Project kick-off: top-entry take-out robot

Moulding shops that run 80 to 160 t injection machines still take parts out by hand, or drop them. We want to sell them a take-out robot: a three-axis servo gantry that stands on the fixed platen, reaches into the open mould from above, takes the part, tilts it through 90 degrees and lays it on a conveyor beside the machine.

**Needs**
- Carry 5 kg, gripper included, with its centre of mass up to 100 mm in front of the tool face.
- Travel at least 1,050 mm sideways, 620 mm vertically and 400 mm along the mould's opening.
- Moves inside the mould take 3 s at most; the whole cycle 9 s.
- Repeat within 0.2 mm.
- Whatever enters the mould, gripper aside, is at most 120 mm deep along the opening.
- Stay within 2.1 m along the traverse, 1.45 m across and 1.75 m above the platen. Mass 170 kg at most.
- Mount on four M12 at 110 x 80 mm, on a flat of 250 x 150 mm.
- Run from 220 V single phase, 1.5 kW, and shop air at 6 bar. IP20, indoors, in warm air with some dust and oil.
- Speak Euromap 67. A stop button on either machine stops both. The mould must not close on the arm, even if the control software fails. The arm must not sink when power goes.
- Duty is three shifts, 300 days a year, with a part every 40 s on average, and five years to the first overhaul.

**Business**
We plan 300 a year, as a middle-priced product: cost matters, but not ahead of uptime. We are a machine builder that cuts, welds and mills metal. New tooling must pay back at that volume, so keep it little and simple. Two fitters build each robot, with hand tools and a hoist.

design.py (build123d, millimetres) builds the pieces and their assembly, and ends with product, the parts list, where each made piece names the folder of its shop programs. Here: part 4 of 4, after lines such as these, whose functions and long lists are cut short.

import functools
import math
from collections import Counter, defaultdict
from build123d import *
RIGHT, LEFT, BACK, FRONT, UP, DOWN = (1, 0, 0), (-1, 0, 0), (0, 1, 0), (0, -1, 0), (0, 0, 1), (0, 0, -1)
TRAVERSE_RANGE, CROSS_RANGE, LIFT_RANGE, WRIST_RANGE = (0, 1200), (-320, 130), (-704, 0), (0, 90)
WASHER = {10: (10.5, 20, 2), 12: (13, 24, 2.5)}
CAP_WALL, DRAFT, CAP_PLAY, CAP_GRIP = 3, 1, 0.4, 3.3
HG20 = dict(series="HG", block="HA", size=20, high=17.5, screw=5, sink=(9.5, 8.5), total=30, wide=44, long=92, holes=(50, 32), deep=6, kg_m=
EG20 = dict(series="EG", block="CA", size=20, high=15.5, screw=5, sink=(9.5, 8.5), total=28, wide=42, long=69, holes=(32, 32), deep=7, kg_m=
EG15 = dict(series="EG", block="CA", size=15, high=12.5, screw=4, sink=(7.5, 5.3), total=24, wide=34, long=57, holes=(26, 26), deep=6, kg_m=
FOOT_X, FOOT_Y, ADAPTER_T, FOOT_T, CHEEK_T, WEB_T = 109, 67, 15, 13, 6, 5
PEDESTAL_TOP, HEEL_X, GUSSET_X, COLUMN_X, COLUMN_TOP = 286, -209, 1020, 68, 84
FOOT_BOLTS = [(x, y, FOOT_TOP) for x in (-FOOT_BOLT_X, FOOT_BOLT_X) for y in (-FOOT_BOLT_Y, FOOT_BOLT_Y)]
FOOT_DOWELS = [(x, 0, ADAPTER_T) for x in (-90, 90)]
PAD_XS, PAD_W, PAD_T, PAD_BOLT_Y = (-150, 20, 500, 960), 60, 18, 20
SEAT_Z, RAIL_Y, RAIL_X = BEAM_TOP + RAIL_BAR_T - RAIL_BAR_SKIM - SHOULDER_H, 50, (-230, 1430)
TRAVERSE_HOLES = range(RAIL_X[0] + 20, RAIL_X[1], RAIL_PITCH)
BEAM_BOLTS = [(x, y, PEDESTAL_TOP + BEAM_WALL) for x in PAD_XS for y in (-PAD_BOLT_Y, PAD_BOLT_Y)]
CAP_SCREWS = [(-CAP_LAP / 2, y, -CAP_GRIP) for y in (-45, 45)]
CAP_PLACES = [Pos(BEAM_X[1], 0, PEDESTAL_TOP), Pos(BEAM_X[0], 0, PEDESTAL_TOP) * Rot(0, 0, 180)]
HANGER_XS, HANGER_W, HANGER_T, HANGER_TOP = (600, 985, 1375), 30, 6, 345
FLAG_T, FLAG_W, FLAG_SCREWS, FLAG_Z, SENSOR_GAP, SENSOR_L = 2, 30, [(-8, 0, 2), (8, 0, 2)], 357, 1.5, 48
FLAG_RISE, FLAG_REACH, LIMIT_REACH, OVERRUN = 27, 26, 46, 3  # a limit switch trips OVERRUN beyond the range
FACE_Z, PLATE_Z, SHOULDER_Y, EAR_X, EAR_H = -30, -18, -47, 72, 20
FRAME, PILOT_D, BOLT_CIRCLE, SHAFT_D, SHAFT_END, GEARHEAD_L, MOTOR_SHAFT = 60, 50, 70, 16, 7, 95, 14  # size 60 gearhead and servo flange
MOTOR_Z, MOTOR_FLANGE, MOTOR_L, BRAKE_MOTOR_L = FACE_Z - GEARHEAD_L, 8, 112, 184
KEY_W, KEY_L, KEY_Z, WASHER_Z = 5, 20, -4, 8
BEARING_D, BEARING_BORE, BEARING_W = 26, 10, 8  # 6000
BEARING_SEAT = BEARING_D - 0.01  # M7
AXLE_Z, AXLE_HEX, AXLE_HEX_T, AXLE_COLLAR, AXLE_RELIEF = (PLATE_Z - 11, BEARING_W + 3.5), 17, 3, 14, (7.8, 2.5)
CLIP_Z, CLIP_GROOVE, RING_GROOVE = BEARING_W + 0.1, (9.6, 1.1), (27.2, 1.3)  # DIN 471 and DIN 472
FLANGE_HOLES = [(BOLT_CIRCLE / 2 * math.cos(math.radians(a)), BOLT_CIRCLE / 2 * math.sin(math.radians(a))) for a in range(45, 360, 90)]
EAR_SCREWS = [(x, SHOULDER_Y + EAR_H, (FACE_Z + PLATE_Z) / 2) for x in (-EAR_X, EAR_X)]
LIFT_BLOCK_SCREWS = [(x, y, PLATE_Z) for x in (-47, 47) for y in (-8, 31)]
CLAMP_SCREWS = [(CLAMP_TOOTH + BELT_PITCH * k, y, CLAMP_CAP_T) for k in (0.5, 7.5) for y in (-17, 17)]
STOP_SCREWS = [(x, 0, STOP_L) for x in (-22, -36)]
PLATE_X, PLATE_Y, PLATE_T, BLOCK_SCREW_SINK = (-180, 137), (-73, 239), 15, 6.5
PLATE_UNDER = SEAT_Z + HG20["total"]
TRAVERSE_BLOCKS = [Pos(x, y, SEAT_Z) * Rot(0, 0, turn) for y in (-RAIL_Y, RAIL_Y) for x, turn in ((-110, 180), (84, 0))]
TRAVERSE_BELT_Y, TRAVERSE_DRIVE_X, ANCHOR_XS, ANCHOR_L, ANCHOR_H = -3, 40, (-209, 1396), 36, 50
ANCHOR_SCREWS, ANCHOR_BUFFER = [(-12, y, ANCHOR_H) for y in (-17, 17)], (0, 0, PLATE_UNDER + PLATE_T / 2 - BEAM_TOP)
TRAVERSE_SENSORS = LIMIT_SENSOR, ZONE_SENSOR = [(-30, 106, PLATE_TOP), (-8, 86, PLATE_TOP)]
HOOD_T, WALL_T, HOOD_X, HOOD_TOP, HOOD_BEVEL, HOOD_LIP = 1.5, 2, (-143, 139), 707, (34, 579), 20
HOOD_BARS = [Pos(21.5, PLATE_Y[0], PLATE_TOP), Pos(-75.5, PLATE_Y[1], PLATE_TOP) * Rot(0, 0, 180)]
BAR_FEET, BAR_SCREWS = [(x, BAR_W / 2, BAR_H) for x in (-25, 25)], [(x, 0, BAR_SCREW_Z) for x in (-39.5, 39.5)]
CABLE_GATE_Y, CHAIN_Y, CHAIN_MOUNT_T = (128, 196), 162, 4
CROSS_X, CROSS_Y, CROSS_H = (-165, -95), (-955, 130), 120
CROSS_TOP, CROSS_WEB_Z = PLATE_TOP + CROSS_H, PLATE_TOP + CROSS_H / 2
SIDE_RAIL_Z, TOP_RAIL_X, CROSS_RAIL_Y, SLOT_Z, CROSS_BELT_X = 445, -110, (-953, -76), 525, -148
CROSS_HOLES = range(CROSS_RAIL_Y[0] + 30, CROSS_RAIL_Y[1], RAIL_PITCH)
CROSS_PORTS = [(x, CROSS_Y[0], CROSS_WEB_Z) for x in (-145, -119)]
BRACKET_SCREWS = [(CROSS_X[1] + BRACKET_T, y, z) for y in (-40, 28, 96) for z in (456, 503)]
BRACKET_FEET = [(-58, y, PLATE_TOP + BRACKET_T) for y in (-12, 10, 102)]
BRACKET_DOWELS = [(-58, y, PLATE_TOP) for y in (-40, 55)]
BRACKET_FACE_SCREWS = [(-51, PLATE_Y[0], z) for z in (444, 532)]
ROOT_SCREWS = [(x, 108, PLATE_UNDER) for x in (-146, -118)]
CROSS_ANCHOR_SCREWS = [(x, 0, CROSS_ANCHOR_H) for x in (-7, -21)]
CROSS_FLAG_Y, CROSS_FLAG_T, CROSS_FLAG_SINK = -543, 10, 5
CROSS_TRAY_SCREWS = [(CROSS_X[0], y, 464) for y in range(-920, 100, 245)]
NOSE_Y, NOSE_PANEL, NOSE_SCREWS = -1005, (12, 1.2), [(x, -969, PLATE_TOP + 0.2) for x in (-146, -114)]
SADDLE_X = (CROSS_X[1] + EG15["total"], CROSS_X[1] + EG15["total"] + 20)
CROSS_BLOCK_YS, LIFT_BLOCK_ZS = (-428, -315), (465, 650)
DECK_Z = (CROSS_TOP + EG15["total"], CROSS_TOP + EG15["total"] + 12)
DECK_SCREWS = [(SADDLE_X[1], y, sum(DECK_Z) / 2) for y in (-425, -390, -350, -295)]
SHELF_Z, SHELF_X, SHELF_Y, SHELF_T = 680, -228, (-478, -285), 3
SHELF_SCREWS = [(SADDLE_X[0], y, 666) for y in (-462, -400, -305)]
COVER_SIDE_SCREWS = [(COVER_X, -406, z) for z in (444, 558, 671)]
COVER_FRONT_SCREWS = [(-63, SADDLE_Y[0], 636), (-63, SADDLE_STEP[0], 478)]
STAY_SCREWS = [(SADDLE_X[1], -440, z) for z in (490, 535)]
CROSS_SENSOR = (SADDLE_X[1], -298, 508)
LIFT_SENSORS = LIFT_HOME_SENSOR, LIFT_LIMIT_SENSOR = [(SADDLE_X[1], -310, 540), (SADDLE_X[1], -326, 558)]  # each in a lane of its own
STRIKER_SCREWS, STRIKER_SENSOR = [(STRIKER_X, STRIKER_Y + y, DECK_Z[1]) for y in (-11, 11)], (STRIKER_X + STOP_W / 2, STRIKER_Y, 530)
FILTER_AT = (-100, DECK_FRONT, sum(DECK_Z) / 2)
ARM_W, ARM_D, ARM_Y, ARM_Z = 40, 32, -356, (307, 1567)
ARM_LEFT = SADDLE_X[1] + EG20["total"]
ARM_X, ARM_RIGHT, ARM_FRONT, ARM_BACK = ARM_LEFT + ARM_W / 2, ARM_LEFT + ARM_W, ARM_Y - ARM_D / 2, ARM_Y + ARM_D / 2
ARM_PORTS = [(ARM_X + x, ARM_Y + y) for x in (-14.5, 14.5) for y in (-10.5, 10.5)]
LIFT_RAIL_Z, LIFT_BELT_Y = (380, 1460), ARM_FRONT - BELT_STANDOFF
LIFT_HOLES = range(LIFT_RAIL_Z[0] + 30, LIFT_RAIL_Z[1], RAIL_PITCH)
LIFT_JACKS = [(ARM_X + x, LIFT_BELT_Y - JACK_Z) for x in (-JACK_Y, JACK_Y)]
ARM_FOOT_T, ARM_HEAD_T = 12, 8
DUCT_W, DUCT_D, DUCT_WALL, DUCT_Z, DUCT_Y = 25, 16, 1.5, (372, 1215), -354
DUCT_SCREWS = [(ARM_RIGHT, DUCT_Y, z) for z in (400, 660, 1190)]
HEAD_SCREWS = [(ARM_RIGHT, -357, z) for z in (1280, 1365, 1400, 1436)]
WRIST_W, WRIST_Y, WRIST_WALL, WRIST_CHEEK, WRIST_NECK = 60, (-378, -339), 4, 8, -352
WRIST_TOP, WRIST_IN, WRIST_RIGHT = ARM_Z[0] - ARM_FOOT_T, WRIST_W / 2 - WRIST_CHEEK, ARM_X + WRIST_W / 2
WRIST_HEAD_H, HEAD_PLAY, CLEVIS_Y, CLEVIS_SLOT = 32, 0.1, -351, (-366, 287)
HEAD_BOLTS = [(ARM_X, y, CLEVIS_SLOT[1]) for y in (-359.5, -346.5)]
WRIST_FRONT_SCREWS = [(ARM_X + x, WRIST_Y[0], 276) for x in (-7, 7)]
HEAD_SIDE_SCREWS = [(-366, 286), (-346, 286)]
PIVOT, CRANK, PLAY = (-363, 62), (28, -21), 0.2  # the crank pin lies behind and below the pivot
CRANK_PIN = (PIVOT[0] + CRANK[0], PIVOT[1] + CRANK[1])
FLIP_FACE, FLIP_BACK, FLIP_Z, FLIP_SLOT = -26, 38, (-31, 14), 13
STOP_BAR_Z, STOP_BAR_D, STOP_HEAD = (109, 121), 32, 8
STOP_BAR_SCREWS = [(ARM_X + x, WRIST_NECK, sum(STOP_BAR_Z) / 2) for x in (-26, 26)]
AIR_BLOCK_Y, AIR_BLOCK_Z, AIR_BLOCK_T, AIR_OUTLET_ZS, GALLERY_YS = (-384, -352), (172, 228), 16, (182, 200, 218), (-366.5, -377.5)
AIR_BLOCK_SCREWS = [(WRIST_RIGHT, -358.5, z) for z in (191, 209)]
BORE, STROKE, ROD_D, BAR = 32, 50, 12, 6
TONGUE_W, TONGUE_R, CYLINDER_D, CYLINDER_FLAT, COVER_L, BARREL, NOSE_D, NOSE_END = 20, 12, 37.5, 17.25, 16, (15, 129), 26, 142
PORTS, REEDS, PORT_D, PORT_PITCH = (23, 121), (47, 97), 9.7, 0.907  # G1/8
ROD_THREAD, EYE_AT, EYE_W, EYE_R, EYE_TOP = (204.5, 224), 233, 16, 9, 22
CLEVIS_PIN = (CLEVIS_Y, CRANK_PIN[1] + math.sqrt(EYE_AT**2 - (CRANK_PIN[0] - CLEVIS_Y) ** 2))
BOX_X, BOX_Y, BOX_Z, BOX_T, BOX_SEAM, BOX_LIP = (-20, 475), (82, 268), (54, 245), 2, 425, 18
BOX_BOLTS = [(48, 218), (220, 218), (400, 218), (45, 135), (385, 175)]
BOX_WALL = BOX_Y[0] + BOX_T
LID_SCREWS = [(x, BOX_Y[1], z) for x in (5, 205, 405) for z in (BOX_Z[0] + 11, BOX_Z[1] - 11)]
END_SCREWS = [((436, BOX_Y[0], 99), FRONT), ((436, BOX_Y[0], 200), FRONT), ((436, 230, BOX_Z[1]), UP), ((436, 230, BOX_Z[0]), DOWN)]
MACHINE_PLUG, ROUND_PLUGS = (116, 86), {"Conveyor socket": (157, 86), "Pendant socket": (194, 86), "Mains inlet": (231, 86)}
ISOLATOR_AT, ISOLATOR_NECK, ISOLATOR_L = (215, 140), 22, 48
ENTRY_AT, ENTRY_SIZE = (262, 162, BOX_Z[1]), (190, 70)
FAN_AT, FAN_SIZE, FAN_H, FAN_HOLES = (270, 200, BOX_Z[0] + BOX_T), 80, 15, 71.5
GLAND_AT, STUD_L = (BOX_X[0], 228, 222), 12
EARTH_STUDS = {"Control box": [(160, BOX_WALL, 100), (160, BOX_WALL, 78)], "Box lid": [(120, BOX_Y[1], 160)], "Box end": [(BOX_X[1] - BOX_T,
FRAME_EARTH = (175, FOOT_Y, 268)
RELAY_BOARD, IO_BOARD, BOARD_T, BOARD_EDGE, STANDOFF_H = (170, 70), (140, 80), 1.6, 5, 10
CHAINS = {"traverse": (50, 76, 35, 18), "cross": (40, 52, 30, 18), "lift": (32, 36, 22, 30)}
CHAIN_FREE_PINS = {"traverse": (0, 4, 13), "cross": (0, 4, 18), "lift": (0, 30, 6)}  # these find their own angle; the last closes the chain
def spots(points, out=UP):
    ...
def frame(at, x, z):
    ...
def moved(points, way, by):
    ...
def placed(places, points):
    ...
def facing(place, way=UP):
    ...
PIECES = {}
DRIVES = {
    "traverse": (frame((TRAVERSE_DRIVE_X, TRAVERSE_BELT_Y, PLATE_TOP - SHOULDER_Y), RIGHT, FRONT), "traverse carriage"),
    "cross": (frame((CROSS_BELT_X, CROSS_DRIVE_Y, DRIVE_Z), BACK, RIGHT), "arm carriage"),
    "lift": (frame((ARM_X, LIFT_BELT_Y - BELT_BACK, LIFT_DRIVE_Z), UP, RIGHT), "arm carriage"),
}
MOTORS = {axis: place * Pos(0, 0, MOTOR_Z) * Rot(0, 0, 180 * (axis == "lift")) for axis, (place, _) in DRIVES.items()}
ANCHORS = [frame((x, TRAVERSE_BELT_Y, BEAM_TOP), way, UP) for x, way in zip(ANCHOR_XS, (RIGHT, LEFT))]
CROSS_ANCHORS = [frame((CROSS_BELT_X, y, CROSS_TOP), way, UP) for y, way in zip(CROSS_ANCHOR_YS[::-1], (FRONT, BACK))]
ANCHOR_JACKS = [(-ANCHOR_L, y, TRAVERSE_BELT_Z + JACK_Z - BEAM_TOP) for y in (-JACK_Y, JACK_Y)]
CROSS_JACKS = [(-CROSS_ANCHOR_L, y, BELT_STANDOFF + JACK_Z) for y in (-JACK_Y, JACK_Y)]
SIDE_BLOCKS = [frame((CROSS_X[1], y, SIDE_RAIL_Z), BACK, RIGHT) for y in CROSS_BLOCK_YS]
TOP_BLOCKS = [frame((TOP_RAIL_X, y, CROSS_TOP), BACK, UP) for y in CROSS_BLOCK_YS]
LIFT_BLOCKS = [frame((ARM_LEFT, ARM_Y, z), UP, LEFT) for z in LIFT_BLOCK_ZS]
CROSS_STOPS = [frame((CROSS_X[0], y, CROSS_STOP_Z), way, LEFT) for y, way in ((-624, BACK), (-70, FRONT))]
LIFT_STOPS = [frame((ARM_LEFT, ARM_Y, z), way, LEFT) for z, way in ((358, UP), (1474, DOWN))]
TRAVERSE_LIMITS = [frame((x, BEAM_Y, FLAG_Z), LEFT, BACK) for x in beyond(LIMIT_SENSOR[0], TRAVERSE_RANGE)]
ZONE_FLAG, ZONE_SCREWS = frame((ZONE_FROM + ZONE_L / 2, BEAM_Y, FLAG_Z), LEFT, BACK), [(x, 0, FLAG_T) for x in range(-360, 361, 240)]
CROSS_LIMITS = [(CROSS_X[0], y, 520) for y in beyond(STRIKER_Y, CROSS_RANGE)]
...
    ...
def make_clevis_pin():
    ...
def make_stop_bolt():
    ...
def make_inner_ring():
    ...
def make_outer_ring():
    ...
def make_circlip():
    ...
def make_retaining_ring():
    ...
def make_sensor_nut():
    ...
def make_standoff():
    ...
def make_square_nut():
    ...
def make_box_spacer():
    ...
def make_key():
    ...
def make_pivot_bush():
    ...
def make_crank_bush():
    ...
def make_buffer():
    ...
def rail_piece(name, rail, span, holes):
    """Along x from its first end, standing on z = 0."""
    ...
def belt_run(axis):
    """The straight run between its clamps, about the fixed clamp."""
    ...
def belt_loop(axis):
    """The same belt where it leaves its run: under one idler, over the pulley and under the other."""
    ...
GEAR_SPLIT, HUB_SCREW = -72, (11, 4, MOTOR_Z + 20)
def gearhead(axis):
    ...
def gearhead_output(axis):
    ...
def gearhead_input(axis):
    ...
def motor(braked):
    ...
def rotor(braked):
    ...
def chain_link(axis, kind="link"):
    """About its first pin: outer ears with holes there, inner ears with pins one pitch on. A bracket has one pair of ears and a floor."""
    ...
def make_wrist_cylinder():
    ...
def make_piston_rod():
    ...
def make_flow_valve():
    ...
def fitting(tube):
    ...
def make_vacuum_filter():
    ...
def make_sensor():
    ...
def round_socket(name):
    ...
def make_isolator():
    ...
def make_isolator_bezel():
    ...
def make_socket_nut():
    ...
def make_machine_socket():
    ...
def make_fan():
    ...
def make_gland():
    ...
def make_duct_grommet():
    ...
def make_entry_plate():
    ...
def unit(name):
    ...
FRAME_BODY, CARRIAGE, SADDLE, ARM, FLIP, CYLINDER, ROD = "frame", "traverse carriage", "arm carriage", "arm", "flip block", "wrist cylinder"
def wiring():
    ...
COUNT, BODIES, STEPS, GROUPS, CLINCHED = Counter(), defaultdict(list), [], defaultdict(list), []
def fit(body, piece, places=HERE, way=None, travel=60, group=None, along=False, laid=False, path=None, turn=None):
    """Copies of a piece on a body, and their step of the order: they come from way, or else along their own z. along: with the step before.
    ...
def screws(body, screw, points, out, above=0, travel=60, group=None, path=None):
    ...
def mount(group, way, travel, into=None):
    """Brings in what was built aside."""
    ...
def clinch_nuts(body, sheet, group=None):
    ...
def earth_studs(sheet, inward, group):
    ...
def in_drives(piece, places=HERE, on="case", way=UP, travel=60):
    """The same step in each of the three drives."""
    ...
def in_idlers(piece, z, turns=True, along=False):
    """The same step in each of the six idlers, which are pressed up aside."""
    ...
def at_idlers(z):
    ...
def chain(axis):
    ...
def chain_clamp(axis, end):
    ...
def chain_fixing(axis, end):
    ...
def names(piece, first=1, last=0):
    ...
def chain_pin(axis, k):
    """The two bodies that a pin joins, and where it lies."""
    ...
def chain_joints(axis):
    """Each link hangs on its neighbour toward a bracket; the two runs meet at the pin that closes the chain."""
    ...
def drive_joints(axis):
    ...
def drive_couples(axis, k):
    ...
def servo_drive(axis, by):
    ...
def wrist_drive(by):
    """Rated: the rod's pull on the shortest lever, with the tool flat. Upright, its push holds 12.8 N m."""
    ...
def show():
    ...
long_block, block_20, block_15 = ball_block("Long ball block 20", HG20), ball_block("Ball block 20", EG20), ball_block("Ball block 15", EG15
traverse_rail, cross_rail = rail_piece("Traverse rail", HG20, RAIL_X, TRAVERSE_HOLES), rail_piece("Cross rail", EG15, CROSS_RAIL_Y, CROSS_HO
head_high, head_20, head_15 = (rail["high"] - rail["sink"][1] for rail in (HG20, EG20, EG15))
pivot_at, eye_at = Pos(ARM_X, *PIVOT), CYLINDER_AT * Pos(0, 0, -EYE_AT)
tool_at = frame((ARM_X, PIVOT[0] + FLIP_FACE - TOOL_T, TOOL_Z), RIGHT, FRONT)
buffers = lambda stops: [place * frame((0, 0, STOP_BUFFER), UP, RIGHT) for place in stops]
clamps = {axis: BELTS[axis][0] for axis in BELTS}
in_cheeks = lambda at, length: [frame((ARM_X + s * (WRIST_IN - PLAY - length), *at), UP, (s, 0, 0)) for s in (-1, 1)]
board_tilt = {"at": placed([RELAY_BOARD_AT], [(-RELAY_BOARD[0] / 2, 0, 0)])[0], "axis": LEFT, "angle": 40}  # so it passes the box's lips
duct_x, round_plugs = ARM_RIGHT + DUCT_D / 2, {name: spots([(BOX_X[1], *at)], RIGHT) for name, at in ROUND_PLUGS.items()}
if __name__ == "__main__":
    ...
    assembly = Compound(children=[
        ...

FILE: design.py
        *fit(FRAME_BODY, make_gusset_web(), way=FRONT, travel=150),  # Gusset web
        *fit(FRAME_BODY, make_heel_web(), way=FRONT, travel=150),  # Heel web
        *fit(FRAME_BODY, make_beam_pad(), [Pos(x, 0, PEDESTAL_TOP) for x in PAD_XS]),  # Beam pad
        *fit(FRAME_BODY, make_front_cheek(), way=FRONT),  # Front cheek
        *fit(FRAME_BODY, make_platen_adapter(), group="adapter"),  # Platen adapter
        *fit(FRAME_BODY, dowel("Foot dowel", 10, 24), spots(moved(FOOT_DOWELS, DOWN, 12)), group="adapter"),  # Foot dowel
        *mount("adapter", DOWN, 60),  # Platen adapter
        *fit(FRAME_BODY, washer(12), spots(FOOT_BOLTS[:2]), path=[[0, 0, 3], [-150, 0, 0]]),  # Washer M12
        *fit(FRAME_BODY, washer(12), spots(FOOT_BOLTS[2:]), path=[[0, 0, 3], [80, 0, 0]]),  # Washer M12
        *screws(FRAME_BODY, cap_screw(12, 30, LOCKED), FOOT_BOLTS, UP, WASHER[12][2], 300),  # Cap screw M12x30, locking patch
        # traverse beam: its rail bars are stitch-welded on, then milled
        *fit(FRAME_BODY, make_traverse_beam(), group="beam"),  # Traverse beam
        *fit(FRAME_BODY, make_rail_bar(), RAIL_BARS, group="beam"),  # Rail bar
        *mount("beam", UP, 60),  # Traverse beam
        *fit(FRAME_BODY, washer(10), spots(BEAM_BOLTS), travel=130),  # Washer M10
        *screws(FRAME_BODY, cap_screw(10, 25, LOCKED), BEAM_BOLTS, UP, WASHER[10][2], 130),  # Cap screw M10x25, locking patch
        *fit(FRAME_BODY, traverse_rail, [Pos(RAIL_X[0], y, SEAT_Z) for y in (-RAIL_Y, RAIL_Y)]),  # Traverse rail
        *screws(FRAME_BODY, cap_screw(5, 20), [(x, y, SEAT_Z) for y in (-RAIL_Y, RAIL_Y) for x in TRAVERSE_HOLES], UP, head_high),  # Cap screw M5x20
        *fit(CARRIAGE, long_block, TRAVERSE_BLOCKS[::2], LEFT, 200),  # Long ball block 20
        *fit(CARRIAGE, long_block, TRAVERSE_BLOCKS[1::2], RIGHT, 1450),  # Long ball block 20
        *fit(FRAME_BODY, make_belt_anchor(), ANCHORS),  # Belt anchor
        *screws(FRAME_BODY, cap_screw(6, 50), placed(ANCHORS, ANCHOR_SCREWS), UP, -7),  # Cap screw M6x50
        *fit(FRAME_BODY, make_buffer(), [place * frame(ANCHOR_BUFFER, UP, RIGHT) for place in ANCHORS], travel=20),  # Buffer
        *fit(FRAME_BODY, make_belt_clamp(), clamps["traverse"]),  # Belt clamp
        *screws(FRAME_BODY, cap_screw(5, 40, LOCKED), placed(ANCHORS[:1], ANCHOR_JACKS), LEFT, -6),  # Cap screw M5x40, locking patch
        *screws(FRAME_BODY, cap_screw(5, 45, LOCKED), placed(ANCHORS[1:], ANCHOR_JACKS), RIGHT, -6),  # Cap screw M5x45, locking patch
        *fit(FRAME_BODY, belt_run("traverse"), clamps["traverse"][:1], laid=True),  # Traverse belt
        *fit(FRAME_BODY, make_clamp_cap(), clamps["traverse"], travel=2.5),  # Clamp cap
        *screws(FRAME_BODY, flat_screw(5, 16), placed(clamps["traverse"], CLAMP_SCREWS), UP),  # Flat screw M5x16, locking patch
        *fit(FRAME_BODY, make_limit_flag(), TRAVERSE_LIMITS),  # Limit flag
        *fit(FRAME_BODY, make_zone_flag(), [ZONE_FLAG]),  # Zone flag
        *screws(FRAME_BODY, button_screw(4, 8), placed(TRAVERSE_LIMITS, FLAG_SCREWS) + placed([ZONE_FLAG], ZONE_SCREWS), BACK),  # Button screw M4x8, locking patch
        *fit(FRAME_BODY, make_tray_hanger(), HANGERS, BACK),  # Tray hanger
        *screws(FRAME_BODY, cap_screw(6, 12), placed(HANGERS, HANGER_SCREWS), BACK, HANGER_T),  # Cap screw M6x12
        *fit(FRAME_BODY, make_traverse_tray(), group="Traverse tray"),  # Traverse tray
        *clinch_nuts(FRAME_BODY, "Traverse tray"),  # Clinch nut
        *mount("Traverse tray", UP, 60),  # Traverse tray
        *screws(FRAME_BODY, flat_screw(3, 8), placed(HANGERS, HANGER_TRAY_SCREWS), UP, BOX_T),  # Flat screw M3x8, locking patch
        # the three belt drives, built aside; the idler axles are screwed home with thread lock
        *[copy for axis in ("traverse", "cross") for copy in fit(DRIVES[axis][1], make_drive_plate(), [DRIVES[axis][0]], group=f"{axis} drive")],  # Drive plate
        *fit(SADDLE, make_lift_drive_block(), [DRIVES["lift"][0]], group="lift drive"),  # Lift drive block
        *fit(CARRIAGE, gearhead("traverse"), [DRIVES["traverse"][0]], BACK, 80, "traverse drive"),  # Traverse gearhead
        *fit("traverse pulley", gearhead_output("traverse"), [DRIVES["traverse"][0]], group="traverse drive", along=True),  # Traverse gearhead output
        *fit("traverse rotor", gearhead_input("traverse"), [DRIVES["traverse"][0]], group="traverse drive", along=True),  # Traverse gearhead clamp hub
        *fit(SADDLE, gearhead("cross"), [DRIVES["cross"][0]], LEFT, 80, "cross drive"),  # Cross gearhead
        *fit("cross pulley", gearhead_output("cross"), [DRIVES["cross"][0]], group="cross drive", along=True),  # Cross gearhead output
        *fit("cross rotor", gearhead_input("cross"), [DRIVES["cross"][0]], group="cross drive", along=True),  # Cross gearhead clamp hub
        *fit(SADDLE, gearhead("lift"), [DRIVES["lift"][0]], LEFT, 80, "lift drive"),  # Lift gearhead
        *fit("lift pulley", gearhead_output("lift"), [DRIVES["lift"][0]], group="lift drive", along=True),  # Lift gearhead output
        *fit("lift rotor", gearhead_input("lift"), [DRIVES["lift"][0]], group="lift drive", along=True),  # Lift gearhead clamp hub
        *in_drives(cap_screw(5, 16), [Pos(x, y, PLATE_Z - 5.5) for x, y in FLANGE_HOLES]),  # Cap screw M5x16
        *in_drives(make_key(), on="pulley", way=RIGHT, travel=10),  # Key
        *in_drives(make_pulley(), on="pulley"),  # Pulley
        *in_drives(make_pulley_washer(), [Pos(0, 0, WASHER_Z)], "pulley"),  # Pulley washer
        *in_drives(cap_screw(5, 16, LOCKED), [Pos(0, 0, WASHER_Z + 3)], "pulley"),  # Cap screw M5x16, locking patch
        *in_drives(make_idler_axle(), at_idlers(0)),  # Idler axle
        *in_idlers(make_idler(), 0),  # Idler
        *in_idlers(make_inner_ring(), -BEARING_W, turns=False),  # Bearing inner ring
        *in_idlers(make_outer_ring(), -BEARING_W, along=True),  # Bearing outer ring
        *in_idlers(make_inner_ring(), 0, turns=False),  # Bearing inner ring
        *in_idlers(make_outer_ring(), 0, along=True),  # Bearing outer ring
        *in_idlers(make_retaining_ring(), CLIP_Z),  # Retaining ring
        *[copy for axis, (at, _) in DRIVES.items() for k in (1, 2) for copy in mount(f"{axis} idler {k}", facing(at), 60, f"{axis} drive")],  # Idler
        *in_drives(make_circlip(), at_idlers(CLIP_Z)),  # Circlip
        # traverse carriage
        *fit(CARRIAGE, make_carriage_plate(), way=UP),  # Carriage plate
        *screws(CARRIAGE, cap_screw(5, 14), block_holes(TRAVERSE_BLOCKS, HG20, PLATE_T), UP, -BLOCK_SCREW_SINK),  # Cap screw M5x14
        *fit(CARRIAGE, make_buffer(), spots([(PLATE_X[1], TRAVERSE_BELT_Y, PLATE_UNDER + PLATE_T / 2)], RIGHT)),  # Buffer
        *fit(CARRIAGE, make_sensor(), spots([(x, y, FLAG_Z + FLAG_RISE + SENSOR_GAP) for x, y, _ in TRAVERSE_SENSORS])),  # Proximity sensor
        *fit(CARRIAGE, make_sensor_nut(), spots(TRAVERSE_SENSORS)),  # Sensor nut
        *fit(CARRIAGE, make_chain_plate(), way=DOWN, travel=20),  # Chain plate
        *screws(CARRIAGE, button_screw(5, 12), chain_plate_screws(), DOWN, CHAIN_MOUNT_T, 30),  # Button screw M5x12, locking patch
        *fit(CARRIAGE, dowel("Dowel", 6, 24), spots(moved(BRACKET_DOWELS, DOWN, 12))),  # Dowel
        # crosswise beam, built aside
        *fit(CARRIAGE, make_cross_beam(), group="cross beam"),  # Cross beam
        *fit(CARRIAGE, make_beam_bracket(), way=RIGHT, group="cross beam"),  # Beam bracket
        *screws(CARRIAGE, cap_screw(8, 25), BRACKET_SCREWS, RIGHT, group="cross beam"),  # Cap screw M8x25
        *fit(CARRIAGE, cross_rail, [frame((CROSS_X[1], CROSS_RAIL_Y[0], SIDE_RAIL_Z), BACK, RIGHT), frame((TOP_RAIL_X, CROSS_RAIL_Y[0], CROSS_TOP), BACK, UP)], group="cross beam"),  # Cross rail
        *screws(CARRIAGE, cap_screw(4, 16), [(CROSS_X[1], y, SIDE_RAIL_Z) for y in CROSS_HOLES], RIGHT, head_15, group="cross beam"),  # Cap screw M4x16
        *screws(CARRIAGE, cap_screw(4, 16), [(TOP_RAIL_X, y, CROSS_TOP) for y in CROSS_HOLES], UP, head_15, group="cross beam"),  # Cap screw M4x16
        *mount("cross beam", UP, 80),  # Cross beam
        *screws(CARRIAGE, cap_screw(8, 25), BRACKET_FEET, UP, travel=140),  # Cap screw M8x25
        *screws(CARRIAGE, cap_screw(8, 25), ROOT_SCREWS, DOWN, travel=40),  # Cap screw M8x25
        *mount("traverse drive", UP, 100),  # Drive plate
        *screws(CARRIAGE, cap_screw(6, 30), placed([DRIVES["traverse"][0]], EAR_SCREWS), UP),  # Cap screw M6x30
        *fit(CARRIAGE, belt_loop("traverse"), [DRIVES["traverse"][0]], laid=True),  # Traverse belt loop
        *fit(CARRIAGE, make_square_nut(), [frame((CROSS_X[1] - 2, CROSS_FLAG_Y, SLOT_Z), BACK, RIGHT)], FRONT, 450),  # Square nut
        *fit(CARRIAGE, make_cross_flag(), [frame((CROSS_X[1], CROSS_FLAG_Y, SLOT_Z), BACK, RIGHT)] + [frame(at, BACK, LEFT) for at in CROSS_LIMITS]),  # Cross flag
        *screws(CARRIAGE, cap_screw(5, 10, LOCKED), [(CROSS_X[1], CROSS_FLAG_Y, SLOT_Z)], RIGHT, CROSS_FLAG_T - CROSS_FLAG_SINK),  # Cap screw M5x10, locking patch
        *screws(CARRIAGE, cap_screw(5, 10, LOCKED), CROSS_LIMITS, LEFT, CROSS_FLAG_T - CROSS_FLAG_SINK),  # Cap screw M5x10, locking patch
        *fit(SADDLE, block_15, [SIDE_BLOCKS[1], TOP_BLOCKS[1]], FRONT, 700),  # Ball block 15
        *fit(SADDLE, block_15, [SIDE_BLOCKS[0], TOP_BLOCKS[0]], FRONT, 600),  # Ball block 15
        *fit(CARRIAGE, make_cross_anchor(), CROSS_ANCHORS),  # Cross anchor
        *screws(CARRIAGE, cap_screw(5, 20), placed(CROSS_ANCHORS, CROSS_ANCHOR_SCREWS), UP, -5.5),  # Cap screw M5x20
        *fit(CARRIAGE, make_belt_clamp(), clamps["cross"]),  # Belt clamp
        *screws(CARRIAGE, cap_screw(5, 40, LOCKED), placed(CROSS_ANCHORS[:1], CROSS_JACKS), BACK),  # Cap screw M5x40, locking patch
        *screws(CARRIAGE, cap_screw(5, 45, LOCKED), placed(CROSS_ANCHORS[1:], CROSS_JACKS), FRONT),  # Cap screw M5x45, locking patch
        *fit(CARRIAGE, belt_run("cross"), clamps["cross"][:1], laid=True),  # Cross belt
        *fit(CARRIAGE, make_clamp_cap(), clamps["cross"]),  # Clamp cap
        *screws(CARRIAGE, flat_screw(5, 16), placed(clamps["cross"], CLAMP_SCREWS), UP),  # Flat screw M5x16, locking patch
        *fit(CARRIAGE, make_cross_tray(), group="Cross tray"),  # Cross tray
        *clinch_nuts(CARRIAGE, "Cross tray"),  # Clinch nut
        *mount("Cross tray", LEFT, 60),  # Cross tray
        *screws(CARRIAGE, button_screw(5, 8), CROSS_TRAY_SCREWS, LEFT, BOX_T, 100),  # Button screw M5x8, locking patch
        *fit(CARRIAGE, make_stop_block(), CROSS_STOPS),  # Stop block
        *screws(CARRIAGE, cap_screw(5, 45), placed(CROSS_STOPS, STOP_SCREWS), LEFT, -8),  # Cap screw M5x45
        *fit(CARRIAGE, make_buffer(), buffers(CROSS_STOPS), travel=30),  # Buffer
        # arm, built aside
        *fit(ARM, make_arm(), group="arm"),  # Arm
        *fit(ARM, rail_piece("Lift rail", EG20, LIFT_RAIL_Z, LIFT_HOLES), [frame((ARM_LEFT, ARM_Y, LIFT_RAIL_Z[0]), UP, LEFT)], group="arm"),  # Lift rail
        *screws(ARM, cap_screw(5, 16), [(ARM_LEFT, ARM_Y, z) for z in LIFT_HOLES], LEFT, head_20, group="arm"),  # Cap screw M5x16
        *fit(SADDLE, block_20, LIFT_BLOCKS[1:], DOWN, 400, "arm"),  # Ball block 20
        *fit(SADDLE, block_20, LIFT_BLOCKS[:1], DOWN, 220, "arm"),  # Ball block 20
        *fit(ARM, make_stop_block(), LIFT_STOPS, group="arm"),  # Stop block
        *screws(ARM, cap_screw(5, 45), placed(LIFT_STOPS, STOP_SCREWS), LEFT, -8, group="arm"),  # Cap screw M5x45
        *fit(ARM, make_buffer(), buffers(LIFT_STOPS), travel=30, group="arm"),  # Buffer
        *fit(ARM, make_arm_head(), group="arm"),  # Arm head
        *fit(ARM, make_arm_foot(), way=DOWN, group="arm"),  # Arm foot
        *screws(ARM, cap_screw(5, 20), [(x, y, ARM_Z[1]) for x, y in ARM_PORTS], UP, ARM_HEAD_T, group="arm"),  # Cap screw M5x20
        *screws(ARM, cap_screw(5, 20), [(x, y, WRIST_TOP) for x, y in ARM_PORTS], DOWN, -5.5, group="arm"),  # Cap screw M5x20
        *fit(ARM, make_belt_clamp(), clamps["lift"], group="arm"),  # Belt clamp
        *screws(ARM, cap_screw(5, 16, LOCKED), [(x, y, WRIST_TOP) for x, y in LIFT_JACKS], DOWN, -5.5, group="arm"),  # Cap screw M5x16, locking patch
        *screws(ARM, cap_screw(5, 25, LOCKED), [(x, y, ARM_Z[1]) for x, y in LIFT_JACKS], UP, ARM_HEAD_T, group="arm"),  # Cap screw M5x25, locking patch
        *fit(ARM, belt_run("lift"), clamps["lift"][:1], group="arm", laid=True),  # Lift belt
        *fit(ARM, make_clamp_cap(), clamps["lift"], group="arm"),  # Clamp cap
        *screws(ARM, flat_screw(5, 16), placed(clamps["lift"], CLAMP_SCREWS), FRONT, group="arm"),  # Flat screw M5x16, locking patch
        *fit(ARM, make_tube_duct(), way=RIGHT, group="arm"),  # Tube duct
        *fit(ARM, make_duct_grommet(), [frame((duct_x, DUCT_Y, z), RIGHT, way) for z, way in zip(DUCT_Z, (DOWN, UP))], travel=20, group="arm"),  # Duct grommet
        *screws(ARM, button_screw(3, 6), DUCT_SCREWS, RIGHT, DUCT_WALL, group="arm"),  # Button screw M3x6, locking patch
        *fit(ARM, make_sensor_flag(), LIFT_FLAGS[:1], group="arm"),  # Sensor flag
        *fit(ARM, make_lift_limit_flag(), LIFT_FLAGS[1:], group="arm"),  # Lift limit flag
        *screws(ARM, button_screw(4, 8), placed(LIFT_FLAGS, FLAG_SCREWS), BACK, group="arm"),  # Button screw M4x8, locking patch
        # arm carriage, built aside round the arm
        *fit(SADDLE, make_saddle(), group="saddle"),  # Saddle
        *fit(SADDLE, make_saddle_deck(), way=LEFT, group="saddle"),  # Saddle deck
        *screws(SADDLE, cap_screw(6, 25), DECK_SCREWS, RIGHT, -7, group="saddle"),  # Cap screw M6x25
        *fit(SADDLE, make_sensor(), [frame((CROSS_X[1] + CROSS_FLAG_T + SENSOR_GAP, *CROSS_SENSOR[1:]), UP, RIGHT)], group="saddle"),  # Proximity sensor
        *fit(SADDLE, make_sensor(), [frame((ARM_LEFT - SENSOR_GAP, y, z), UP, LEFT) for _, y, z in LIFT_SENSORS], group="saddle"),  # Proximity sensor
        *fit(SADDLE, make_sensor_nut(), spots([CROSS_SENSOR, *LIFT_SENSORS], RIGHT), group="saddle"),  # Sensor nut
        *mount("arm", RIGHT, 100, "saddle"),  # Arm
        *screws(SADDLE, cap_screw(5, 20), block_holes(LIFT_BLOCKS, EG20, SADDLE_X[1] - SADDLE_X[0]), LEFT, -6, group="saddle"),  # Cap screw M5x20
        *mount("saddle", RIGHT, 200),  # Saddle
        *screws(SADDLE, cap_screw(4, 20), block_holes(SIDE_BLOCKS, EG15, SADDLE_X[1] - SADDLE_X[0]), RIGHT, -5, 40),  # Cap screw M4x20
        *screws(SADDLE, cap_screw(4, 12), block_holes(TOP_BLOCKS, EG15, DECK_Z[1] - DECK_Z[0]), UP, -5),  # Cap screw M4x12
        *fit(SADDLE, make_striker(), group="striker"),  # Striker
        *fit(SADDLE, make_sensor(), [frame((CROSS_X[0] - CROSS_FLAG_T - SENSOR_GAP, *STRIKER_SENSOR[1:]), UP, LEFT)], group="striker"),  # Proximity sensor
        *fit(SADDLE, make_sensor_nut(), spots([STRIKER_SENSOR], RIGHT), group="striker"),  # Sensor nut
        *mount("striker", LEFT, 60),  # Striker
        *screws(SADDLE, cap_screw(6, 25), STRIKER_SCREWS, UP),  # Cap screw M6x25
        *fit(SADDLE, make_vacuum_filter(), [frame(FILTER_AT, RIGHT, FRONT)]),  # Vacuum filter
        *mount("cross drive", UP, 100),  # Drive plate
        *screws(SADDLE, cap_screw(6, 30), placed([DRIVES["cross"][0]], EAR_SCREWS), UP),  # Cap screw M6x30
        *fit(SADDLE, belt_loop("cross"), [DRIVES["cross"][0]], laid=True),  # Cross belt loop
        *mount("lift drive", RIGHT, 200),  # Lift drive block
        *screws(SADDLE, cap_screw(6, 35), placed([DRIVES["lift"][0]], LIFT_BLOCK_SCREWS), RIGHT, -7),  # Cap screw M6x35
        *fit(SADDLE, belt_loop("lift"), [DRIVES["lift"][0]], laid=True),  # Lift belt loop
        *fit(SADDLE, make_chain_shelf(), group="Chain shelf"),  # Chain shelf
        *clinch_nuts(SADDLE, "Chain shelf"),  # Clinch nut
        *mount("Chain shelf", UP, 60),  # Chain shelf
        *screws(SADDLE, button_screw(5, 10), SHELF_SCREWS, LEFT, SHELF_T, 30),  # Button screw M5x10, locking patch
        *fit(CARRIAGE, motor(False), [MOTORS["traverse"]], BACK),  # Servo motor
        *fit("traverse rotor", rotor(False), [MOTORS["traverse"]], along=True),  # Servo motor rotor
        *fit(SADDLE, motor(False), [MOTORS["cross"]], LEFT),  # Servo motor
        *fit("cross rotor", rotor(False), [MOTORS["cross"]], along=True),  # Servo motor rotor
        *fit(SADDLE, motor(True), [MOTORS["lift"]], LEFT),  # Brake motor
        *fit("lift rotor", rotor(True), [MOTORS["lift"]], along=True),  # Brake motor rotor
        *[copy for axis, at in MOTORS.items() for copy in screws(DRIVES[axis][1], cap_screw(5, 16), placed([at], [(x, y, -MOTOR_FLANGE) for x, y in FLANGE_HOLES]), facing(at, DOWN), travel=200)],  # Cap screw M5x16
        *[copy for axis, (at, _) in DRIVES.items() for copy in screws(f"{axis} rotor", cap_screw(4, 12), placed([at], [HUB_SCREW]), facing(at, BACK), travel=42)],  # Cap screw M4x12
        *fit(SADDLE, make_chain_post(), way=UP),  # Chain post
        *screws(SADDLE, button_screw(4, 10), chain_post_screws(CHAIN_MOUNT_T), UP),  # Button screw M4x10, locking patch
        *fit(SADDLE, unit("Sensor box"), UNITS["Sensor box"][0]),  # Sensor box
        *screws(SADDLE, button_screw(4, 8), unit_feet("Sensor box", above=UNIT_FOOT), UP),  # Button screw M4x8, locking patch
        # wrist: the cylinder hangs in the head, then the body closes round it
        *fit(ARM, make_wrist_head(), way=DOWN),  # Wrist head
        *screws(ARM, flat_screw(5, 20), HEAD_BOLTS, DOWN),  # Flat screw M5x20, locking patch
        *fit(CYLINDER, make_wrist_cylinder(), [CYLINDER_AT], group="cylinder"),  # Wrist cylinder
        *fit(ROD, make_piston_rod(), [CYLINDER_AT], group="cylinder", along=True),  # Piston rod
        *fit(ROD, nut(10), [eye_at * Pos(0, 0, EYE_TOP) * Rot(0, 0, 30)], facing(eye_at, DOWN), group="cylinder"),  # Nut M10
        *fit(ROD, make_rod_eye(), [eye_at], facing(eye_at, DOWN), group="cylinder"),  # Rod eye
        *mount("cylinder", DOWN, 40),  # Wrist cylinder
        *fit(ARM, make_clevis_pin(), spots([(WRIST_INNER[0] + 0.5, *CLEVIS_PIN)], RIGHT)),  # Clevis pin
        *fit(FLIP, make_flip_block(), [pivot_at], group="flip"),  # Flip block
        *fit(FLIP, make_pivot_bush(), in_cheeks(PIVOT, 15), group="flip"),  # Pivot bush
        *fit(FLIP, make_crank_bush(), in_cheeks(CRANK_PIN, 12), group="flip"),  # Crank bush
        *fit(FLIP, dowel("Tool dowel", 5, 12), spots(moved(TOOL_DOWELS, BACK, TOOL_DOWEL_IN), FRONT), group="flip"),  # Tool dowel
        *fit(ARM, make_wrist_body(), group="wrist"),  # Wrist body
        *mount("flip", DOWN, 60, "wrist"),  # Flip block
        *fit(ARM, make_pivot_pin(), spots([(ARM_X - WRIST_W / 2, *PIVOT)], RIGHT), travel=80, group="wrist"),  # Pivot pin
        *screws(ARM, set_screw(4, 6), PIVOT_SET_SCREWS, BACK, group="wrist"),  # Set screw M4x6, locking patch
        *fit(FLIP, make_tool_plate(), [tool_at], group="wrist"),  # Tool plate
        *screws(FLIP, cap_screw(6, 12, LOCKED), TOOL_SCREWS, FRONT, -6.2, group="wrist"),  # Cap screw M6x12, locking patch
        *fit(ARM, make_vacuum_block(), way=RIGHT, group="vacuum block"),  # Vacuum block
        *fit(ARM, fitting(6), spots(AIR_OUTLETS, FRONT) + spots([VACUUM_INLET]), group="vacuum block"),  # Push-in fitting 6
        *fit(ARM, fitting(4), spots([GRIPPER_INLET]), group="vacuum block"),  # Push-in fitting 4
        *mount("vacuum block", RIGHT, 40, "wrist"),  # Vacuum block
        *screws(ARM, cap_screw(4, 25), AIR_BLOCK_SCREWS, RIGHT, AIR_BLOCK_T, group="wrist"),  # Cap screw M4x25
        *fit(ARM, unit("Tool socket"), UNITS["Tool socket"][0], group="wrist"),  # Tool socket
        *screws(ARM, button_screw(4, 10), unit_feet("Tool socket", above=UNIT_FOOT), LEFT, group="wrist"),  # Button screw M4x10, locking patch
        *mount("wrist", FRONT, 90),  # Wrist body
        *screws(ARM, button_screw(5, 12), WRIST_FRONT_SCREWS, FRONT),  # Button screw M5x12, locking patch
        *[copy for x, out in WRIST_SIDES for copy in screws(ARM, button_screw(5, 16), [(x, y, z) for y, z in HEAD_SIDE_SCREWS], out)],  # Button screw M5x16, locking patch
        *fit(ROD, make_crank_pin(), spots([(ARM_X - 20, *CRANK_PIN)], RIGHT)),  # Crank pin
        *screws(ROD, set_screw(4, 5), placed([eye_at], [(0, EYE_R, 0)]), facing(eye_at, BACK)),  # Set screw M4x5, locking patch
        *fit(ARM, make_stop_bar(), group="stop bar"),  # Stop bar
        *screws(ARM, make_stop_bolt(), [(*STOP_BOLT_AT[:2], PIVOT[1] + FLIP_BACK + STOP_HEAD)], DOWN, group="stop bar"),  # Stop bolt
        *fit(ARM, nut(6), [frame(STOP_BOLT_AT, BACK, UP)], group="stop bar"),  # Nut M6
        *mount("stop bar", BACK, 60),  # Stop bar
        *screws(ARM, cap_screw(4, 40), STOP_BAR_SCREWS, BACK, STOP_BAR_D),  # Cap screw M4x40
        *fit(CYLINDER, make_flow_valve(), [CYLINDER_AT * frame((CYLINDER_FLAT, 0, -z), UP, RIGHT) for z in PORTS]),  # Flow valve
        # control box
        *fit(FRAME_BODY, make_control_box(), group="box"),  # Control box
        *clinch_nuts(FRAME_BODY, "Control box", "box"),  # Clinch nut
        *earth_studs("Control box", BACK, "box"),  # Earth stud
        *fit(FRAME_BODY, make_box_floor(), group="Box floor"),  # Box floor
        *clinch_nuts(FRAME_BODY, "Box floor"),  # Clinch nut
        *mount("Box floor", DOWN, 200, "box"),  # Box floor
        *fit(FRAME_BODY, make_fan(), [Pos(FAN_AT)], travel=30, group="box"),  # Fan
        *screws(FRAME_BODY, button_screw(4, 10), FAN_SCREWS, DOWN, BOX_T, group="box"),  # Button screw M4x10, locking patch
        *fit(FRAME_BODY, make_gland(), spots([GLAND_AT], LEFT), group="box"),  # Cable gland
        *fit(FRAME_BODY, nut(12), spots(moved([GLAND_AT], RIGHT, BOX_T), RIGHT), group="box"),  # Nut M12
        *fit(FRAME_BODY, make_standoff(), [RELAY_BOARD_AT * Pos(q) for q in board_holes(RELAY_BOARD, -STANDOFF_H - BOX_T)], FRONT, group="box"),  # Standoff
        *fit(FRAME_BODY, unit("Braking resistor"), UNITS["Braking resistor"][0], travel=30, group="box"),  # Braking resistor
        *screws(FRAME_BODY, button_screw(4, 8), unit_feet("Braking resistor", above=UNIT_FOOT), UP, travel=30, group="box"),  # Button screw M4x8, locking patch
        *fit(FRAME_BODY, make_entry_plate(), [Pos(ENTRY_AT)], group="box"),  # Cable entry plate
        *screws(FRAME_BODY, button_screw(4, 8), ENTRY_SCREWS, UP, UNIT_FOOT, group="box"),  # Button screw M4x8, locking patch
        *fit(FRAME_BODY, make_earth_nut(), spots(EARTH_STUDS["Control box"], BACK), group="box"),  # Earth nut
        *fit(FRAME_BODY, make_box_end(), group="box end"),  # Box end
        *clinch_nuts(FRAME_BODY, "Box end", "box end"),  # Clinch nut
        *earth_studs("Box end", LEFT, "box end"),  # Earth stud
        *fit(FRAME_BODY, make_earth_nut(), spots(EARTH_STUDS["Box end"], LEFT), group="box end"),  # Earth nut
        *fit(FRAME_BODY, round_socket("Mains inlet"), round_plugs["Mains inlet"], group="box end"),  # Mains inlet
        *fit(FRAME_BODY, round_socket("Pendant socket"), round_plugs["Pendant socket"], group="box end"),  # Pendant socket
        *fit(FRAME_BODY, round_socket("Conveyor socket"), round_plugs["Conveyor socket"], group="box end"),  # Conveyor socket
        *fit(FRAME_BODY, make_socket_nut(), spots([(BOX_X[1] - BOX_T, y, z) for y, z in ROUND_PLUGS.values()], LEFT), group="box end"),  # Socket nut
        *fit(FRAME_BODY, make_isolator(), [frame((BOX_X[1], *ISOLATOR_AT), BACK, RIGHT)], LEFT, group="box end"),  # Isolator
        *fit(FRAME_BODY, make_isolator_bezel(), spots([(BOX_X[1], *ISOLATOR_AT)], RIGHT), group="box end"),  # Isolator bezel
        *fit(FRAME_BODY, make_machine_socket(), [frame((BOX_X[1], *MACHINE_PLUG), BACK, RIGHT)], group="box end"),  # Machine socket

        *screws(FRAME_BODY, button_screw(4, 8), PLUG_SCREWS, RIGHT, 3, group="box end"),  # Button screw M4x8, locking patch
        *mount("box end", RIGHT, 24, "box"),  # Box end
        *[copy for at, out in END_SCREWS for copy in screws(FRAME_BODY, button_screw(4, 6), [at], out, BOX_T, 10, "box")],  # Button screw M4x6, locking patch
        *fit(FRAME_BODY, make_box_spacer(), spots([(x, FOOT_Y, z) for x, z in BOX_BOLTS], BACK)),  # Box spacer
        *mount("box", BACK, 250),  # Control box
        *screws(FRAME_BODY, button_screw(6, 25), [(x, BOX_WALL, z) for x, z in BOX_BOLTS], BACK, travel=100),  # Button screw M6x25, locking patch
        *screws(FRAME_BODY, button_screw(6, 8), [FRAME_EARTH], BACK),  # Button screw M6x8, locking patch
        *fit(FRAME_BODY, unit("Power supply"), UNITS["Power supply"][0], travel=220),  # Power supply
        *fit(FRAME_BODY, unit("Circuit breaker"), UNITS["Circuit breaker"][0], travel=220),  # Circuit breaker
        *fit(FRAME_BODY, unit("Contactor"), UNITS["Contactor"][0], travel=220),  # Contactor
        *fit(FRAME_BODY, unit("Safety relay"), UNITS["Safety relay"][0], travel=220),  # Safety relay
        *fit(FRAME_BODY, unit("Mains filter"), UNITS["Mains filter"][0], travel=220),  # Mains filter
        *fit(FRAME_BODY, unit("Servo drive"), UNITS["Servo drive"][0], travel=220),  # Servo drive
        *fit(FRAME_BODY, unit("Motion controller"), UNITS["Motion controller"][0], travel=220),  # Motion controller
        *screws(FRAME_BODY, button_screw(4, 8), unit_feet(*BOX_UNITS, above=UNIT_FOOT), BACK, travel=170),  # Button screw M4x8, locking patch
        *fit(FRAME_BODY, make_relay_board(), [RELAY_BOARD_AT], path=[[0, 0, 22], [0, 200, 0]], turn=board_tilt),  # Relay board
        *screws(FRAME_BODY, button_screw(3, 6), placed([RELAY_BOARD_AT], board_holes(RELAY_BOARD, BOARD_T)), BACK, travel=200),  # Button screw M3x6, locking patch
        *fit(FRAME_BODY, unit("Filter regulator"), UNITS["Filter regulator"][0]),  # Filter regulator
        *screws(FRAME_BODY, button_screw(4, 8), unit_feet("Filter regulator", above=UNIT_FOOT), LEFT),  # Button screw M4x8, locking patch
        *fit(FRAME_BODY, make_box_lid(), group="lid"),  # Box lid
        *earth_studs("Box lid", FRONT, "lid"),  # Earth stud
        *fit(FRAME_BODY, make_earth_nut(), spots(EARTH_STUDS["Box lid"], FRONT), group="lid"),  # Earth nut
        *mount("lid", BACK, 60),  # Box lid
        *screws(FRAME_BODY, button_screw(4, 6), LID_SCREWS, BACK, BOX_T),  # Button screw M4x6, locking patch
        # valves, and the cable chains
        *fit(CARRIAGE, unit("Valve manifold"), UNITS["Valve manifold"][0], travel=150),  # Valve manifold
        *fit(CARRIAGE, unit("Vacuum ejector"), UNITS["Vacuum ejector"][0], travel=150),  # Vacuum ejector
        *screws(CARRIAGE, button_screw(4, 10), unit_feet("Valve manifold", "Vacuum ejector", above=UNIT_FOOT), UP, travel=150),  # Button screw M4x10, locking patch
        *fit(CARRIAGE, chain_link("traverse", "first"), [CHAIN_STARTS["traverse"]]),  # Traverse chain start
        *chain_clamp("traverse", False),  # Traverse start cable clamp
        *chain_fixing("traverse", False),  # Button screw M4x8, locking patch
        *fit(FRAME_BODY, chain_link("traverse", "last"), chain_places("traverse")[-1:], UP),  # Traverse chain end
        *chain_clamp("traverse", True),  # Traverse end cable clamp
        *chain_fixing("traverse", True),  # Button screw M4x8, locking patch
        *chain("traverse"),  # Traverse chain link
        *fit(SADDLE, chain_link("cross", "first"), [CHAIN_STARTS["cross"]]),  # Cross chain start
        *chain_clamp("cross", False),  # Cross start cable clamp
        *chain_fixing("cross", False),  # Button screw M4x8, locking patch
        *fit(CARRIAGE, chain_link("cross", "last"), chain_places("cross")[-1:], UP),  # Cross chain end
        *chain_clamp("cross", True),  # Cross end cable clamp
        *chain_fixing("cross", True),  # Button screw M4x8, locking patch
        *chain("cross"),  # Cross chain link
        *fit(SADDLE, chain_link("lift", "first"), [CHAIN_STARTS["lift"]], UP),  # Lift chain start
        *chain_clamp("lift", False),  # Lift start cable clamp
        *chain_fixing("lift", False),  # Button screw M4x8, locking patch
        *fit(ARM, make_head_bracket(), group="Head bracket"),  # Head bracket
        *clinch_nuts(ARM, "Head bracket"),  # Clinch nut
        *mount("Head bracket", RIGHT, 60),  # Head bracket
        *screws(ARM, button_screw(4, 8), HEAD_SCREWS, RIGHT, BOX_T),  # Button screw M4x8, locking patch
        *fit(ARM, chain_link("lift", "last"), chain_places("lift")[-1:], UP),  # Lift chain end
        *chain_clamp("lift", True),  # Lift end cable clamp
        *chain_fixing("lift", True),  # Button screw M4x8, locking patch
        *chain("lift"),  # Lift chain link
        # covers
        *fit(CARRIAGE, make_hood_bar(), HOOD_BARS, travel=30),  # Hood bar
        *screws(CARRIAGE, cap_screw(5, 35), placed(HOOD_BARS, BAR_FEET), UP),  # Cap screw M5x35
        *fit(CARRIAGE, make_hood_back(), group="hood back"),  # Hood back
        *clinch_nuts(CARRIAGE, "Hood back", "hood back"),  # Clinch nut
        *fit(CARRIAGE, make_standoff(), [IO_BOARD_AT * Pos(q) for q in board_holes(IO_BOARD, -STANDOFF_H - WALL_T)], BACK, group="hood back"),  # Standoff
        *fit(CARRIAGE, make_valve_board(), [IO_BOARD_AT], group="hood back"),  # Valve board
        *screws(CARRIAGE, button_screw(3, 6), placed([IO_BOARD_AT], board_holes(IO_BOARD, BOARD_T)), FRONT, group="hood back"),  # Button screw M3x6, locking patch
        *mount("hood back", BACK, 80),  # Hood back
        *screws(CARRIAGE, button_screw(4, 10), placed(HOOD_BARS[1:], BAR_SCREWS), BACK, WALL_T),  # Button screw M4x10, locking patch
        *fit(CARRIAGE, make_hood_front(), group="Hood front"),  # Hood front
        *clinch_nuts(CARRIAGE, "Hood front"),  # Clinch nut
        *mount("Hood front", UP, 300),  # Hood front
        *screws(CARRIAGE, button_screw(4, 10), BRACKET_FACE_SCREWS + placed(HOOD_BARS[:1], BAR_SCREWS), FRONT, WALL_T),  # Button screw M4x10, locking patch
        *fit(CARRIAGE, make_hood_cleat(), group="Hood cleat"),  # Hood cleat
        *clinch_nuts(CARRIAGE, "Hood cleat"),  # Clinch nut
        *mount("Hood cleat", UP, 60),  # Hood cleat
        *screws(CARRIAGE, button_screw(4, 6), CLEAT_SCREWS, FRONT),  # Button screw M4x6, locking patch
        *fit(CARRIAGE, make_hood(), way=UP, travel=320),  # Hood
        *screws(CARRIAGE, button_screw(4, 6), [q for y in HOOD_SCREW_YS for q in hood_screws(y)[0]], tuple(SLOPE_OUT), HOOD_T),  # Button screw M4x6, locking patch
        *screws(CARRIAGE, button_screw(4, 6), [q for y in HOOD_SCREW_YS for q in hood_screws(y)[1]], RIGHT, HOOD_T),  # Button screw M4x6, locking patch
        *screws(CARRIAGE, button_screw(4, 6), HOOD_LEFT_SCREWS, LEFT),  # Button screw M4x6, locking patch
        *fit(SADDLE, make_cover_stay(), group="Cover stay"),  # Cover stay
        *clinch_nuts(SADDLE, "Cover stay"),  # Clinch nut
        *mount("Cover stay", RIGHT, 120),  # Cover stay
        *screws(SADDLE, button_screw(5, 10), STAY_SCREWS, RIGHT, BOX_T),  # Button screw M5x10, locking patch
        *fit(SADDLE, make_carriage_cover(), way=FRONT, travel=180),  # Carriage cover
        *screws(SADDLE, button_screw(4, 10), COVER_SIDE_SCREWS, RIGHT),  # Button screw M4x10, locking patch
        *screws(SADDLE, button_screw(4, 10), COVER_FRONT_SCREWS, FRONT, CAP_GRIP),  # Button screw M4x10, locking patch
        *fit(CARRIAGE, make_nose_stay(), group="Nose stay"),  # Nose stay
        *clinch_nuts(CARRIAGE, "Nose stay"),  # Clinch nut
        *mount("Nose stay", FRONT, 60),  # Nose stay
        *screws(CARRIAGE, button_screw(5, 12), CROSS_PORTS, FRONT, BOX_T),  # Button screw M5x12, locking patch
        *fit(CARRIAGE, make_nose_cap(), way=FRONT),  # Nose cap
        *screws(CARRIAGE, button_screw(4, 8), NOSE_SCREWS, DOWN),  # Button screw M4x8, locking patch
        *fit(FRAME_BODY, make_beam_cap(), CAP_PLACES[:1], RIGHT),  # Beam cap
        *fit(FRAME_BODY, make_beam_cap(), CAP_PLACES[1:], LEFT),  # Beam cap
        *screws(FRAME_BODY, button_screw(4, 10), placed(CAP_PLACES, CAP_SCREWS), DOWN),  # Button screw M4x10, locking patch
    ])

    relay_posts, webs = len(board_holes(RELAY_BOARD)), ["Foot plate-1", "Gusset web-1", "Heel web-1", *names("Beam pad")]
    product = {
        "name": "injection moulding take-out robot, three-axis servo gantry",
        "yearly": 300,
        "pieces": PIECES,
        "bodies": dict(BODIES),
        "joins": [
            *[[cheek, piece, "weld"] for cheek in ("Rear cheek-1", "Front cheek-1") for piece in webs],
            *[["Foot plate-1", piece, "weld"] for piece in webs[1:3]],
            *[[bar, "Traverse beam-1", "weld"] for bar in names("Rail bar")],
            ["Box floor-1", "Control box-1", "weld"],
            *[[f"Bearing outer ring-{k + row}", f"Idler-{k}", "press"] for k in range(1, 7) for row in (0, 6)],
            *[[f"{axis.capitalize()} gearhead clamp hub-1", shaft, "clamp"] for axis, shaft in zip(DRIVES, names("Servo motor rotor") + names("Brake motor rotor"))],
            *[[copy, seat, "press"] for piece, seat in (("Dowel", "Carriage plate-1"), ("Foot dowel", "Platen adapter-1")) for copy in names(piece)],
            *[[copy, "Flip block-1", "press"] for piece in ("Pivot bush", "Crank bush", "Tool dowel") for copy in names(piece)],
            *[[grommet, "Tube duct-1", "press"] for grommet in names("Duct grommet")],
            *CLINCHED,
            *[[post, "Control box-1", "press"] for post in names("Standoff", 1, relay_posts)],
            *[[post, "Hood back-1", "press"] for post in names("Standoff", relay_posts + 1)],
        ],
        "joints": [
            # the slides' ranges are the controller's; limit switches and then buffers stand beyond them
            {"name": "traverse", "type": "slide", "on": FRAME_BODY, "moves": CARRIAGE, "at": [0, 0, SEAT_Z + 10], "axis": RIGHT, "range": TRAVERSE_RANGE},
            {"name": "cross", "type": "slide", "on": CARRIAGE, "moves": SADDLE, "at": [CROSS_X[1], ARM_Y, SIDE_RAIL_Z], "axis": BACK, "range": CROSS_RANGE},
            {"name": "lift", "type": "slide", "on": SADDLE, "moves": ARM, "at": [ARM_LEFT, ARM_Y, sum(LIFT_BLOCK_ZS) / 2], "axis": UP, "range": LIFT_RANGE},
            {"name": "wrist", "type": "hinge", "on": ARM, "moves": FLIP, "at": [ARM_X, *PIVOT], "axis": RIGHT, "range": WRIST_RANGE},
            {"name": "wrist cylinder", "type": "hinge", "on": ARM, "moves": CYLINDER, "at": [ARM_X, *CLEVIS_PIN], "axis": RIGHT, "range": [-2, 3]},
            {"name": "piston rod", "type": "slide", "on": CYLINDER, "moves": ROD, "at": placed([CYLINDER_AT], [(0, 0, -BARREL[1])])[0], "axis": facing(CYLINDER_AT), "range": [0, STROKE]},
            *[joint for axis in DRIVES for joint in drive_joints(axis)],
            *[joint for axis in CHAINS for joint in chain_joints(axis)],
        ],
        "loops": [
            {"between": [ROD, FLIP], "at": [ARM_X, *CRANK_PIN], "axis": RIGHT},
            *[chain_pin(axis, pins[-1]) for axis, pins in CHAIN_FREE_PINS.items()],
        ],
        # upright is the cylinder's own end, set at the rod's thread; flat is the stop bolt, 0.6 short of the other end; both lie within the air cushions
        "stops": [{"joint": "wrist", "at": 0, "between": ["Piston rod-1", "Wrist cylinder-1"]}, {"joint": "wrist", "at": 90, "between": ["Flip block-1", "Stop bolt-1"]}],
        "couples": [couple for k, axis in enumerate(DRIVES, 1) for couple in drive_couples(axis, k)],
        "bends": [[f"{axis.capitalize()} belt loop-1", f"Pulley-{k}"] for k, axis in enumerate(DRIVES, 1)],
        "drives": [
            servo_drive("traverse", ["Servo motor-1", "Servo motor rotor-1"]),
            servo_drive("cross", ["Servo motor-2", "Servo motor rotor-2"]),
            servo_drive("lift", ["Brake motor-1", "Brake motor rotor-1"]),  # its brake holds 215 N; arm and payload weigh 127 N
            wrist_drive(["Wrist cylinder-1", "Piston rod-1"]),
        ],
        "tools": [{"on": "Tool plate-1", "at": list(tool_at.position), "payload_kg": 5}],
        # 220 V, 7 A: mains inlet, lockable isolator, breaker, filter, contactor, three servo drives (2.8 A, 8.4 A peak each).
        # The earth wire has a stud of its own; from a second one, wires bond the lid, the box end and the pedestal. Each motor is earthed by its cable.
        # The drives' DC links are joined, so that one resistor takes what all three axes give back, about 45 W.
        # Each drive feeds its motor (4 x 0.75 mm2, with the 24 V brake pair for the lift) and reads its encoder through the cable chains.
        # 24 V, 4.5 A from the power supply: motion controller 0.6 A, fan 0.1 A, valve board 0.4 A, relay board 1 A (safety relay, contactor, torque enables, brake 0.3 A).
        # Each of the safety relay's two channels runs through the pendant's stop button, the moulding machine's, and the machine's guard switches (Euromap 67 ZA1 to ZC4).
        # Its instant contact, RUN, feeds the valve coils and tells the controller to stop traverse and cross at full torque and the lift at 7 m/s2. Half a second later its delayed contacts open:
        # POWER_A drops the contactor and one torque enable of each drive, POWER_B the other and the lift brake's 24 V. A drive without power shorts its motor.
        # It closes again only on the pendant's reset button, wired through the contactor's mirror contact.
        # Two more contacts of the pendant's button go potential-free to the machine's stop circuit (A1 to C2).
        # The robot's fused 24 V feeds the machine's signal contacts (ZA9, ZC9); the machine's 24 V (A9) feeds the robot's, but for the potential-free "mould area free" (A3, C3).
        # "Mould area free", without which the mould stays still, needs CLEAR as well as the program: the lift's home sensor or the traverse's zone sensor, wired past the controller.
        # The pendant, the conveyor's lead and the machine's, which ends in the 50-pin plug, go into the box end
        # The valve board switches wrist, gripper, vacuum and blow-off; all hold their state without power. It reads the vacuum switch, the traverse's zone and limit sensors and,
        # through the sensor box, the home and limit sensors of cross and lift, both reed switches and the tool socket's gripper sensor.
        # Air, 6 bar: filter regulator, valve manifold, then the wrist cylinder's two flow valves, the gripper's outlet on the vacuum block, and ejector, vacuum filter and vacuum outlets.
        "cables": wiring(),
        "order": STEPS,
        "show": show(),
        "stands": False,
        "mounted": ["Platen adapter-1"],
        "tolerances": {
            "Idler": {"general": "ISO 2768-mK", "datums": [[BEARING_SEAT / 2 - 1, 0, -BEARING_W]], "features": [{"at": [BEARING_SEAT / 2, 0, 0], "size": "JS7", "ra": 1.6}]},
            "Idler axle": {"general": "ISO 2768-mK", "datums": [[AXLE_COLLAR / 2, 0, PLATE_Z]], "features": [{"at": [BEARING_BORE / 2, 0, 0], "size": "h7", "ra": 0.8}]},
            "Wrist head": {"general": "ISO 2768-mK", "datums": [[ARM_X - WRIST_IN + HEAD_PLAY / 2, CLEVIS_Y, WRIST_TOP - 3]], "features": [{"at": [ARM_X + WRIST_IN - HEAD_PLAY / 2, CLEVIS_Y, WRIST_TOP - 3], "place": 0.04}]},
            "Wrist body": {"general": "ISO 2768-mK", "datums": [[WRIST_INNER[0], CLEVIS_Y, WRIST_TOP - 3]], "features": [{"at": [WRIST_INNER[1], CLEVIS_Y, WRIST_TOP - 3], "place": 0.04}]},
            **{name: {"general": "ISO 2768-mK", "datums": [[-FRAME / 2 + 2, 0, FACE_Z]], "features": [{"at": [PILOT_D / 2, 0, PLATE_Z - 6], "size": "H7", "ra": 1.6}]} for name in ("Drive plate", "Lift drive block")},
        },
        "part_of": "injection moulding machine",
        "spec": {"grams": 150000, "volts": 220, "watts": 1500, "ip": 20},
    }
